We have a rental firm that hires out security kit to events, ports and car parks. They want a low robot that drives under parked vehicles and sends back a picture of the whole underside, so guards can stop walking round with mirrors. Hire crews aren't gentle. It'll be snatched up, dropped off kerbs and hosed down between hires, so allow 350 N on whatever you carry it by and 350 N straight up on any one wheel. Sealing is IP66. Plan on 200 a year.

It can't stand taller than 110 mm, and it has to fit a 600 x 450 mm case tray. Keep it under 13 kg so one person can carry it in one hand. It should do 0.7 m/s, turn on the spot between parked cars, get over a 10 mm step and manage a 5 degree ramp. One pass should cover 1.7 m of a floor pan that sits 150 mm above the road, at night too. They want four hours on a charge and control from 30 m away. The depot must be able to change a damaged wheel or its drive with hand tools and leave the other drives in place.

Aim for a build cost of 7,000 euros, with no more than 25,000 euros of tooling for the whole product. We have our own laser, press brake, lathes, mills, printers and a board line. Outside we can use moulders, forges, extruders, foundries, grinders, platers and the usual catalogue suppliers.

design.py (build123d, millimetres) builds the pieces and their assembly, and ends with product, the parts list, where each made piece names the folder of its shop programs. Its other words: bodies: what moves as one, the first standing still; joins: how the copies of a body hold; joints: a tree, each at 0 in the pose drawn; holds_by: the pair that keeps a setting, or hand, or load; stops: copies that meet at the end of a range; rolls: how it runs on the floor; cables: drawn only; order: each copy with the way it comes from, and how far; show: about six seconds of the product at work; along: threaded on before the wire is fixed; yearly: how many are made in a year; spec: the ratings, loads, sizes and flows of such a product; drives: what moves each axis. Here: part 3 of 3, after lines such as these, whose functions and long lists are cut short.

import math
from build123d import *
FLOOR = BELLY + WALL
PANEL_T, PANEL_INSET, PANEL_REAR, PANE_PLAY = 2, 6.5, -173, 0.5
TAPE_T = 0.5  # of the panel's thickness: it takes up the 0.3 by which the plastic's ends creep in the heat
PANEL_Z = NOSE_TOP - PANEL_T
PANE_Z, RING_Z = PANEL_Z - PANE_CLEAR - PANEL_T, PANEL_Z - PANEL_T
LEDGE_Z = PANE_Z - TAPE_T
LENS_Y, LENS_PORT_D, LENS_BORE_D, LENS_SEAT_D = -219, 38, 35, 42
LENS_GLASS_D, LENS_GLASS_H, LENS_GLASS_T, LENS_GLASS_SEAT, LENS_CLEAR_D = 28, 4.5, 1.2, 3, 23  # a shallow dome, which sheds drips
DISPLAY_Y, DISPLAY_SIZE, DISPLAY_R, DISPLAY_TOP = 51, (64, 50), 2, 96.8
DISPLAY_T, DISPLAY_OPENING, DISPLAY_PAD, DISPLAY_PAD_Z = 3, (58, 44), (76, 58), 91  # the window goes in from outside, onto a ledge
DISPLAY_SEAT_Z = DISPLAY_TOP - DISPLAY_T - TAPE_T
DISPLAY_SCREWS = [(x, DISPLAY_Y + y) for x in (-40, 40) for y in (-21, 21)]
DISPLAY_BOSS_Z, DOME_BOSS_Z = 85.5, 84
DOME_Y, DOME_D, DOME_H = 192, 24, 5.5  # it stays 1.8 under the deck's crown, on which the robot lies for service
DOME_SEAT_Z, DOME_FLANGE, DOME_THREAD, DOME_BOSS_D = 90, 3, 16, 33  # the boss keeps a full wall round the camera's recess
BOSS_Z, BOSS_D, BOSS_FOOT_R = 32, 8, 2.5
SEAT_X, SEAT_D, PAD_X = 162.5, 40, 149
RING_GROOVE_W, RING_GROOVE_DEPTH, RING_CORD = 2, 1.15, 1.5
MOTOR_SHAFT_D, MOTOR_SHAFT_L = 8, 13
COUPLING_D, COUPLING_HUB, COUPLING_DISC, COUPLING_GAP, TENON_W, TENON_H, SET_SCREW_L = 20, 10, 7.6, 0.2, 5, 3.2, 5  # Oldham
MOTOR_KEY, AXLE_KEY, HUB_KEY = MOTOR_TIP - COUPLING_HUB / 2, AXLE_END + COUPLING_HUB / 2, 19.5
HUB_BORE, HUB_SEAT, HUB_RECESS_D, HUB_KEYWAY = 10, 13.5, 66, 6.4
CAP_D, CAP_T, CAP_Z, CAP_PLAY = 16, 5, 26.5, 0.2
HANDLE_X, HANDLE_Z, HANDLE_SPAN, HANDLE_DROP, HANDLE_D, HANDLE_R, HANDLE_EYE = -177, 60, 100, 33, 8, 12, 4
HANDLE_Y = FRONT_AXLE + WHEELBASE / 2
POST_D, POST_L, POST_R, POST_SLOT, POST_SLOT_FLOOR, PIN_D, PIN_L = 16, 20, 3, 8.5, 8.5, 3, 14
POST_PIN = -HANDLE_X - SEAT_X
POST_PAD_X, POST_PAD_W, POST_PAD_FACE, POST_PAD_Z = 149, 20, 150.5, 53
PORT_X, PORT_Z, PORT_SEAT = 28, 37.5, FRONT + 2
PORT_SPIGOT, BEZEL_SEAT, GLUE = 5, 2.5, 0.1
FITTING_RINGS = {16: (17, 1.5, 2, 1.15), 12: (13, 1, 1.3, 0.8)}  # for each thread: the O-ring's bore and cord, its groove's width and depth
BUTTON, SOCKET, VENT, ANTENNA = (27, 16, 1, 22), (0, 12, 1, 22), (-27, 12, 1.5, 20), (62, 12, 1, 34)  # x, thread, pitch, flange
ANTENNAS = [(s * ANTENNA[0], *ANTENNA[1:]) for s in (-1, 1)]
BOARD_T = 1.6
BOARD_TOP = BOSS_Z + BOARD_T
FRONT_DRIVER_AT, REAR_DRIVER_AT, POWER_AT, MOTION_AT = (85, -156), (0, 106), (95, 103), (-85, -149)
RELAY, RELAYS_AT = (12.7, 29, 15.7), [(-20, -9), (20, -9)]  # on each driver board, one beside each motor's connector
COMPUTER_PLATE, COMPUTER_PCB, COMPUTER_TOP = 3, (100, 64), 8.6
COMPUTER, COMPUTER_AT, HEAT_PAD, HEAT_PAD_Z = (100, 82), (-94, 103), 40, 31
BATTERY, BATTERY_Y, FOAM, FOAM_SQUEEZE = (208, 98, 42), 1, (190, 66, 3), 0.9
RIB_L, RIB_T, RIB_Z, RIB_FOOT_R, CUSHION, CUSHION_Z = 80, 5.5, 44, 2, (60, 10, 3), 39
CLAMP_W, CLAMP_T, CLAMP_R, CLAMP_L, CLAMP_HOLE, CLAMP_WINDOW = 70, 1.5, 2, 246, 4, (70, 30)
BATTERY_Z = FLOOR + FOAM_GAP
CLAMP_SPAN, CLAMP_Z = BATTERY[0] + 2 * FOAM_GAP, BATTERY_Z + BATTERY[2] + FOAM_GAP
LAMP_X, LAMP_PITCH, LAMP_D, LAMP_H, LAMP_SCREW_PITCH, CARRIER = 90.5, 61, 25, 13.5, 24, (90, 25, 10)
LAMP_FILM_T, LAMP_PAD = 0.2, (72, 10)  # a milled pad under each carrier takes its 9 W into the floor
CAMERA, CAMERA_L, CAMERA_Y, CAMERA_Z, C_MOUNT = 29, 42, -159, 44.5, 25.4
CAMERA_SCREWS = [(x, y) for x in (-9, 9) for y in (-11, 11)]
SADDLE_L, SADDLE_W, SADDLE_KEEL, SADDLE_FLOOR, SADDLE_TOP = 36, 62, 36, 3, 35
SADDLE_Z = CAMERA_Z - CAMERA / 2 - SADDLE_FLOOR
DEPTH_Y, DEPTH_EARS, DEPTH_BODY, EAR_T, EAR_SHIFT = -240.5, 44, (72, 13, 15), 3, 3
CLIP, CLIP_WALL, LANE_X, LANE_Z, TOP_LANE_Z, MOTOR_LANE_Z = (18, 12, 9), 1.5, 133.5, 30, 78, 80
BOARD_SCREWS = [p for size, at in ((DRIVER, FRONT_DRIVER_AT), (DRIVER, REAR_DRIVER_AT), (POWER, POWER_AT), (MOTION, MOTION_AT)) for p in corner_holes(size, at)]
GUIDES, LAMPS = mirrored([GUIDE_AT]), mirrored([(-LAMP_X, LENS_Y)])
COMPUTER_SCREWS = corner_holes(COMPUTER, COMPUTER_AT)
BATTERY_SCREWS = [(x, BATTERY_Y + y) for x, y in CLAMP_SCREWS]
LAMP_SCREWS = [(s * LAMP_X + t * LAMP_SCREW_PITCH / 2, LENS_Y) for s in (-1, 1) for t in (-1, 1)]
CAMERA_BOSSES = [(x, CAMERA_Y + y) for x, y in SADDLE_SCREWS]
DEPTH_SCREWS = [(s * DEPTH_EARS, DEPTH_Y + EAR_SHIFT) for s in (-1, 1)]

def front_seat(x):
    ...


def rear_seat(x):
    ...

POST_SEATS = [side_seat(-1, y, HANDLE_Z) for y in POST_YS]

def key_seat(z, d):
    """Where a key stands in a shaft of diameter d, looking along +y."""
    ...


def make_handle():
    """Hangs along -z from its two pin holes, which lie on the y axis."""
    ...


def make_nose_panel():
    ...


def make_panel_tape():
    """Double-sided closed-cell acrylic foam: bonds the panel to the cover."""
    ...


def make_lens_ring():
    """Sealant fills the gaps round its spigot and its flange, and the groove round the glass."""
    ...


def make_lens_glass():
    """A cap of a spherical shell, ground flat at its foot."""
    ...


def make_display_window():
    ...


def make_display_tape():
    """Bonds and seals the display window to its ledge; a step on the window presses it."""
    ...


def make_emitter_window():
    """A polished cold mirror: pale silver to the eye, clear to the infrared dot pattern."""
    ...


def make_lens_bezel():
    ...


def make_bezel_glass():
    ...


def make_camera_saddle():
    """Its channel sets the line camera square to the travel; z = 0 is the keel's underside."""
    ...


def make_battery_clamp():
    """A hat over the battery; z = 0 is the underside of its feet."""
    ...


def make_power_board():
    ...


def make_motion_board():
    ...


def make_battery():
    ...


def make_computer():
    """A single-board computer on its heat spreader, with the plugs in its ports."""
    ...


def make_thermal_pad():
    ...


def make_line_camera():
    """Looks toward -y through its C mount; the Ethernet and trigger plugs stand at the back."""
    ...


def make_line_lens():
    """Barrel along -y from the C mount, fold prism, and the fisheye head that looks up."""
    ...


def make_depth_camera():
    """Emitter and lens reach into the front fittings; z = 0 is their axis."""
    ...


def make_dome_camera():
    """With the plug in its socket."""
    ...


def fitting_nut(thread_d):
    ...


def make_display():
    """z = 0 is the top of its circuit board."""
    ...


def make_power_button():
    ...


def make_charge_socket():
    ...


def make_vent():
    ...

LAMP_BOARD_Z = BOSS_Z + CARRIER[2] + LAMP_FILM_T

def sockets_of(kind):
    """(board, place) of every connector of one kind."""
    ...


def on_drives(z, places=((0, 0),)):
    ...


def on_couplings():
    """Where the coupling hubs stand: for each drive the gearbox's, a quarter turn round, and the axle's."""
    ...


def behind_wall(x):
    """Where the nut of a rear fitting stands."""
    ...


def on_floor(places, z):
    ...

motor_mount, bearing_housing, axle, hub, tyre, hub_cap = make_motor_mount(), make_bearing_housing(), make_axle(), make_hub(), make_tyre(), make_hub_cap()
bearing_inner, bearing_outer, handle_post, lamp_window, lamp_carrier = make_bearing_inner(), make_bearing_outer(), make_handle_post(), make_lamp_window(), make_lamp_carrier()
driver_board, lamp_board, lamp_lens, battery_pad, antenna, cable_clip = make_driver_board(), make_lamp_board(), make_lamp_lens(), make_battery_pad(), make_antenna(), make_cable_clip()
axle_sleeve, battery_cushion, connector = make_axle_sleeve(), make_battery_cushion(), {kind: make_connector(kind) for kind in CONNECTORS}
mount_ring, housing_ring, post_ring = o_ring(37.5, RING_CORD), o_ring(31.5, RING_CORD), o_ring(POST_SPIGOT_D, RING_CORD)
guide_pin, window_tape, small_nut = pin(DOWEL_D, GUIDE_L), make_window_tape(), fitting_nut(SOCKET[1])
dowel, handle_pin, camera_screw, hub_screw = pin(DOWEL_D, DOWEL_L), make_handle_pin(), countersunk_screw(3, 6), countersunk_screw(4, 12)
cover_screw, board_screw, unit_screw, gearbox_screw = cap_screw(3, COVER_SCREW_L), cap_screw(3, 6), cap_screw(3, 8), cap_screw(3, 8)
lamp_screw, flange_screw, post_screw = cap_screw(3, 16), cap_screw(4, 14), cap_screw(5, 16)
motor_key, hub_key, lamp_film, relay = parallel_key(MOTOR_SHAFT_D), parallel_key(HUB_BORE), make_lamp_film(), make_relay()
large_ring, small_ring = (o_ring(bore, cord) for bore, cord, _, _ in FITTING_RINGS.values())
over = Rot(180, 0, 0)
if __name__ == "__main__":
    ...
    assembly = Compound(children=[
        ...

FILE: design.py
        *[at * key_seat(COUPLING_HUB / 2, MOTOR_SHAFT_D).location * motor_key for at in on_couplings()],  # Motor key
        *[at * key_seat(HUB_KEY, HUB_BORE).location * hub_key for at in on_drives(0)],  # Hub key
        *[at * hub for at in on_drives(0)],  # Hub
        *[at * tyre for at in on_drives(0)],  # Tyre
        *[at * hub_cap for at in on_drives(CAP_Z)],  # Hub cap
        *[at * hub_screw for at in on_drives(CAP_Z + CAP_T)],  # Hub screw
        Pos(HANDLE_X, HANDLE_Y, HANDLE_Z) * make_handle(),  # Handle-1
        *[seat.location * handle_post for seat in POST_SEATS],  # Handle post
        *[seat.location * Pos(-PIN_L / 2, 0, POST_PIN) * Rot(0, 90, 0) * handle_pin for seat in POST_SEATS],  # Handle pin
        *[seat.location * Pos(0, 0, -RING_GROOVE_DEPTH / 2) * post_ring for seat in POST_SEATS],  # Post ring
        *[seat.location * Pos(0, 0, POST_PAD_FACE - SEAT_X) * over * post_screw for seat in POST_SEATS],  # Post screw
        Pos(0, 0, PANEL_Z) * make_panel_tape(),  # Panel tape-1
        Pos(0, 0, PANEL_Z + TAPE_T) * make_nose_panel(),  # Nose panel-1
        *[at * window_tape for at in (Pos(0, 0, PANE_Z) * Rot(0, 180, 0), Pos(0, 0, LEDGE_Z))],  # Window tape
        *[at * lamp_window for at in (Pos(0, 0, PANE_Z + PANEL_T) * Rot(0, 180, 0), Pos(0, 0, PANE_Z))],  # Lamp window

        Pos(0, LENS_Y, RING_Z) * make_lens_ring(),  # Lens ring-1
        Pos(0, LENS_Y, RING_Z + LENS_GLASS_SEAT) * make_lens_glass(),  # Lens glass-1
        Pos(0, DISPLAY_Y, DISPLAY_SEAT_Z) * make_display_tape(),  # Display tape-1
        Pos(0, DISPLAY_Y, DISPLAY_TOP - DISPLAY_T) * make_display_window(),  # Display window-1
        Pos(0, DISPLAY_Y, DISPLAY_BOSS_Z) * make_display(),  # Display-1
        Pos(0, DOME_Y, DOME_SEAT_Z) * make_dome_camera(),  # Dome camera-1
        Pos(0, DOME_Y, DOME_BOSS_Z) * over * fitting_nut(DOME_THREAD),  # Dome nut-1
        front_seat(-PORT_X).location * make_emitter_window(),  # Emitter window-1
        front_seat(PORT_X).location * make_lens_bezel(),  # Lens bezel-1
        front_seat(PORT_X).location * Pos(0, 0, BEZEL_SEAT) * make_bezel_glass(),  # Bezel glass-1
        rear_seat(BUTTON[0]).location * make_power_button(),  # Power button-1
        rear_seat(SOCKET[0]).location * make_charge_socket(),  # Charge socket-1
        rear_seat(VENT[0]).location * make_vent(),  # Vent-1
        *[rear_seat(x).location * antenna for x, *_ in ANTENNAS],  # Antenna
        behind_wall(BUTTON[0]) * fitting_nut(BUTTON[1]),  # Button nut-1
        *[behind_wall(x) * small_nut for x, *_ in (SOCKET, *ANTENNAS)],  # Fitting nut
        *[at * Pos(0, 0, FITTING_RINGS[DOME_THREAD][3] / 2) * large_ring for at in (rear_seat(BUTTON[0]).location, Pos(0, DOME_Y, DOME_SEAT_Z))],  # Large fitting ring
        *[rear_seat(x).location * Pos(0, 0, FITTING_RINGS[SOCKET[1]][3] / 2) * small_ring for x, *_ in (SOCKET, *ANTENNAS, VENT)],  # Small fitting ring
        Pos(0, DEPTH_Y, PORT_Z) * make_depth_camera(),  # Depth camera-1
        Pos(0, CAMERA_Y, SADDLE_Z) * make_camera_saddle(),  # Camera saddle-1
        Pos(0, CAMERA_Y, CAMERA_Z) * make_line_camera(),  # Line camera-1
        Pos(0, CAMERA_Y - CAMERA_L / 2, CAMERA_Z) * make_line_lens(),  # Line lens-1
        *[Pos(x, CAMERA_Y + y, SADDLE_Z) * over * camera_screw for x, y in CAMERA_SCREWS],  # Camera screw
        *[at * lamp_carrier for at in on_floor(LAMPS, BOSS_Z)],  # Lamp carrier
        *[at * lamp_film for at in on_floor(LAMPS, LAMP_BOARD_Z - LAMP_FILM_T)],  # Lamp film
        *[at * lamp_board for at in on_floor(LAMPS, LAMP_BOARD_Z)],  # Lamp board
        *[Pos(x + s * LAMP_PITCH / 2, y, LAMP_BOARD_Z + BOARD_T) * lamp_lens for x, y in LAMPS for s in (-1, 1)],  # Lamp lens
        *[at * lamp_screw for at in on_floor(LAMP_SCREWS, LAMP_BOARD_Z + BOARD_T)],  # Lamp screw
        *[at * driver_board for at in on_floor([FRONT_DRIVER_AT, REAR_DRIVER_AT], BOSS_Z)],  # Driver board
        *[at * relay for at in on_floor([(x + dx, y + dy) for x, y in (FRONT_DRIVER_AT, REAR_DRIVER_AT) for dx, dy in RELAYS_AT], BOARD_TOP)],  # Brake relay
        Pos(*POWER_AT, BOSS_Z) * make_power_board(),  # Power board-1
        Pos(*MOTION_AT, BOSS_Z) * make_motion_board(),  # Motion board-1
        *[Pos(at) * connector["XT60"] for _, at in sockets_of("XT60")],  # Battery connector
        *[Pos(at) * connector["XT30"] for _, at in sockets_of("XT30")],  # Charge connector
        *[Pos(at) * connector["VH2"] for _, at in sockets_of("VH2")],  # Rail connector
        *[Pos(at) * connector["MF10"] for _, at in sockets_of("MF10")],  # Motor connector
        *[Pos(at) * connector["XH2"] for _, at in sockets_of("XH2")],  # Supply connector
        *[Pos(at) * connector["XH3"] for _, at in sockets_of("XH3")],  # Logic connector
        *[Pos(at) * connector["XH4"] for _, at in sockets_of("XH4")],  # Light connector
        *[Pos(at) * connector["XH5"] for _, at in sockets_of("XH5")],  # Camera connector
        *[Pos(at) * connector["PH2"] for _, at in sockets_of("PH2")],  # Button connector
        *[Pos(at) * connector["PH3"] for _, at in sockets_of("PH3")],  # Bus connector
        *[Pos(at) * connector["PH4"] for _, at in sockets_of("PH4")],  # Signal connector
        *[Pos(at) * connector["PH5"] for _, at in sockets_of("PH5")],  # Gauge connector
        *[Pos(at) * connector["XH4 flat"] for _, at in sockets_of("XH4 flat")],  # Lamp connector
        Pos(*COMPUTER_AT, HEAT_PAD_Z) * make_thermal_pad(),  # Thermal pad-1
        Pos(*COMPUTER_AT, BOSS_Z) * make_computer(),  # Computer-1
        Pos(0, BATTERY_Y, BATTERY_Z) * make_battery(),  # Battery-1
        *[Pos(0, BATTERY_Y, z) * battery_pad for z in (FLOOR, CLAMP_Z - FOAM[2])],  # Battery pad
        *[Pos(0, BATTERY_Y, CUSHION_Z) * Rot(0, 0, 90 * k) * Pos(0, -BATTERY[1 - k % 2] / 2) * Rot(90, 0, 0) * battery_cushion for k in range(4)],  # Battery cushion
        Pos(0, BATTERY_Y, BOSS_Z) * make_battery_clamp(),  # Battery clamp-1
        *[Pos(x, BATTERY_Y, z) * cable_clip for x, z in ((-LANE_X, FLOOR), (LANE_X, FLOOR), (0, CLAMP_Z + CLAMP_T))],  # Cable clip
        *[at * board_screw for at in on_floor(BOARD_SCREWS, BOARD_TOP) + on_floor(BATTERY_SCREWS, BOSS_Z + CLAMP_T) + [at * over for at in on_floor(DISPLAY_SCREWS, DISPLAY_BOSS_Z - BOARD_T)]],  # Board screw
        *[at * unit_screw for at in on_floor(DEPTH_SCREWS, BOSS_Z + EAR_T) + on_floor(CAMERA_BOSSES, SADDLE_TOP) + on_floor(COMPUTER_SCREWS, BOSS_Z + COMPUTER_PLATE)],  # Unit screw
    ])
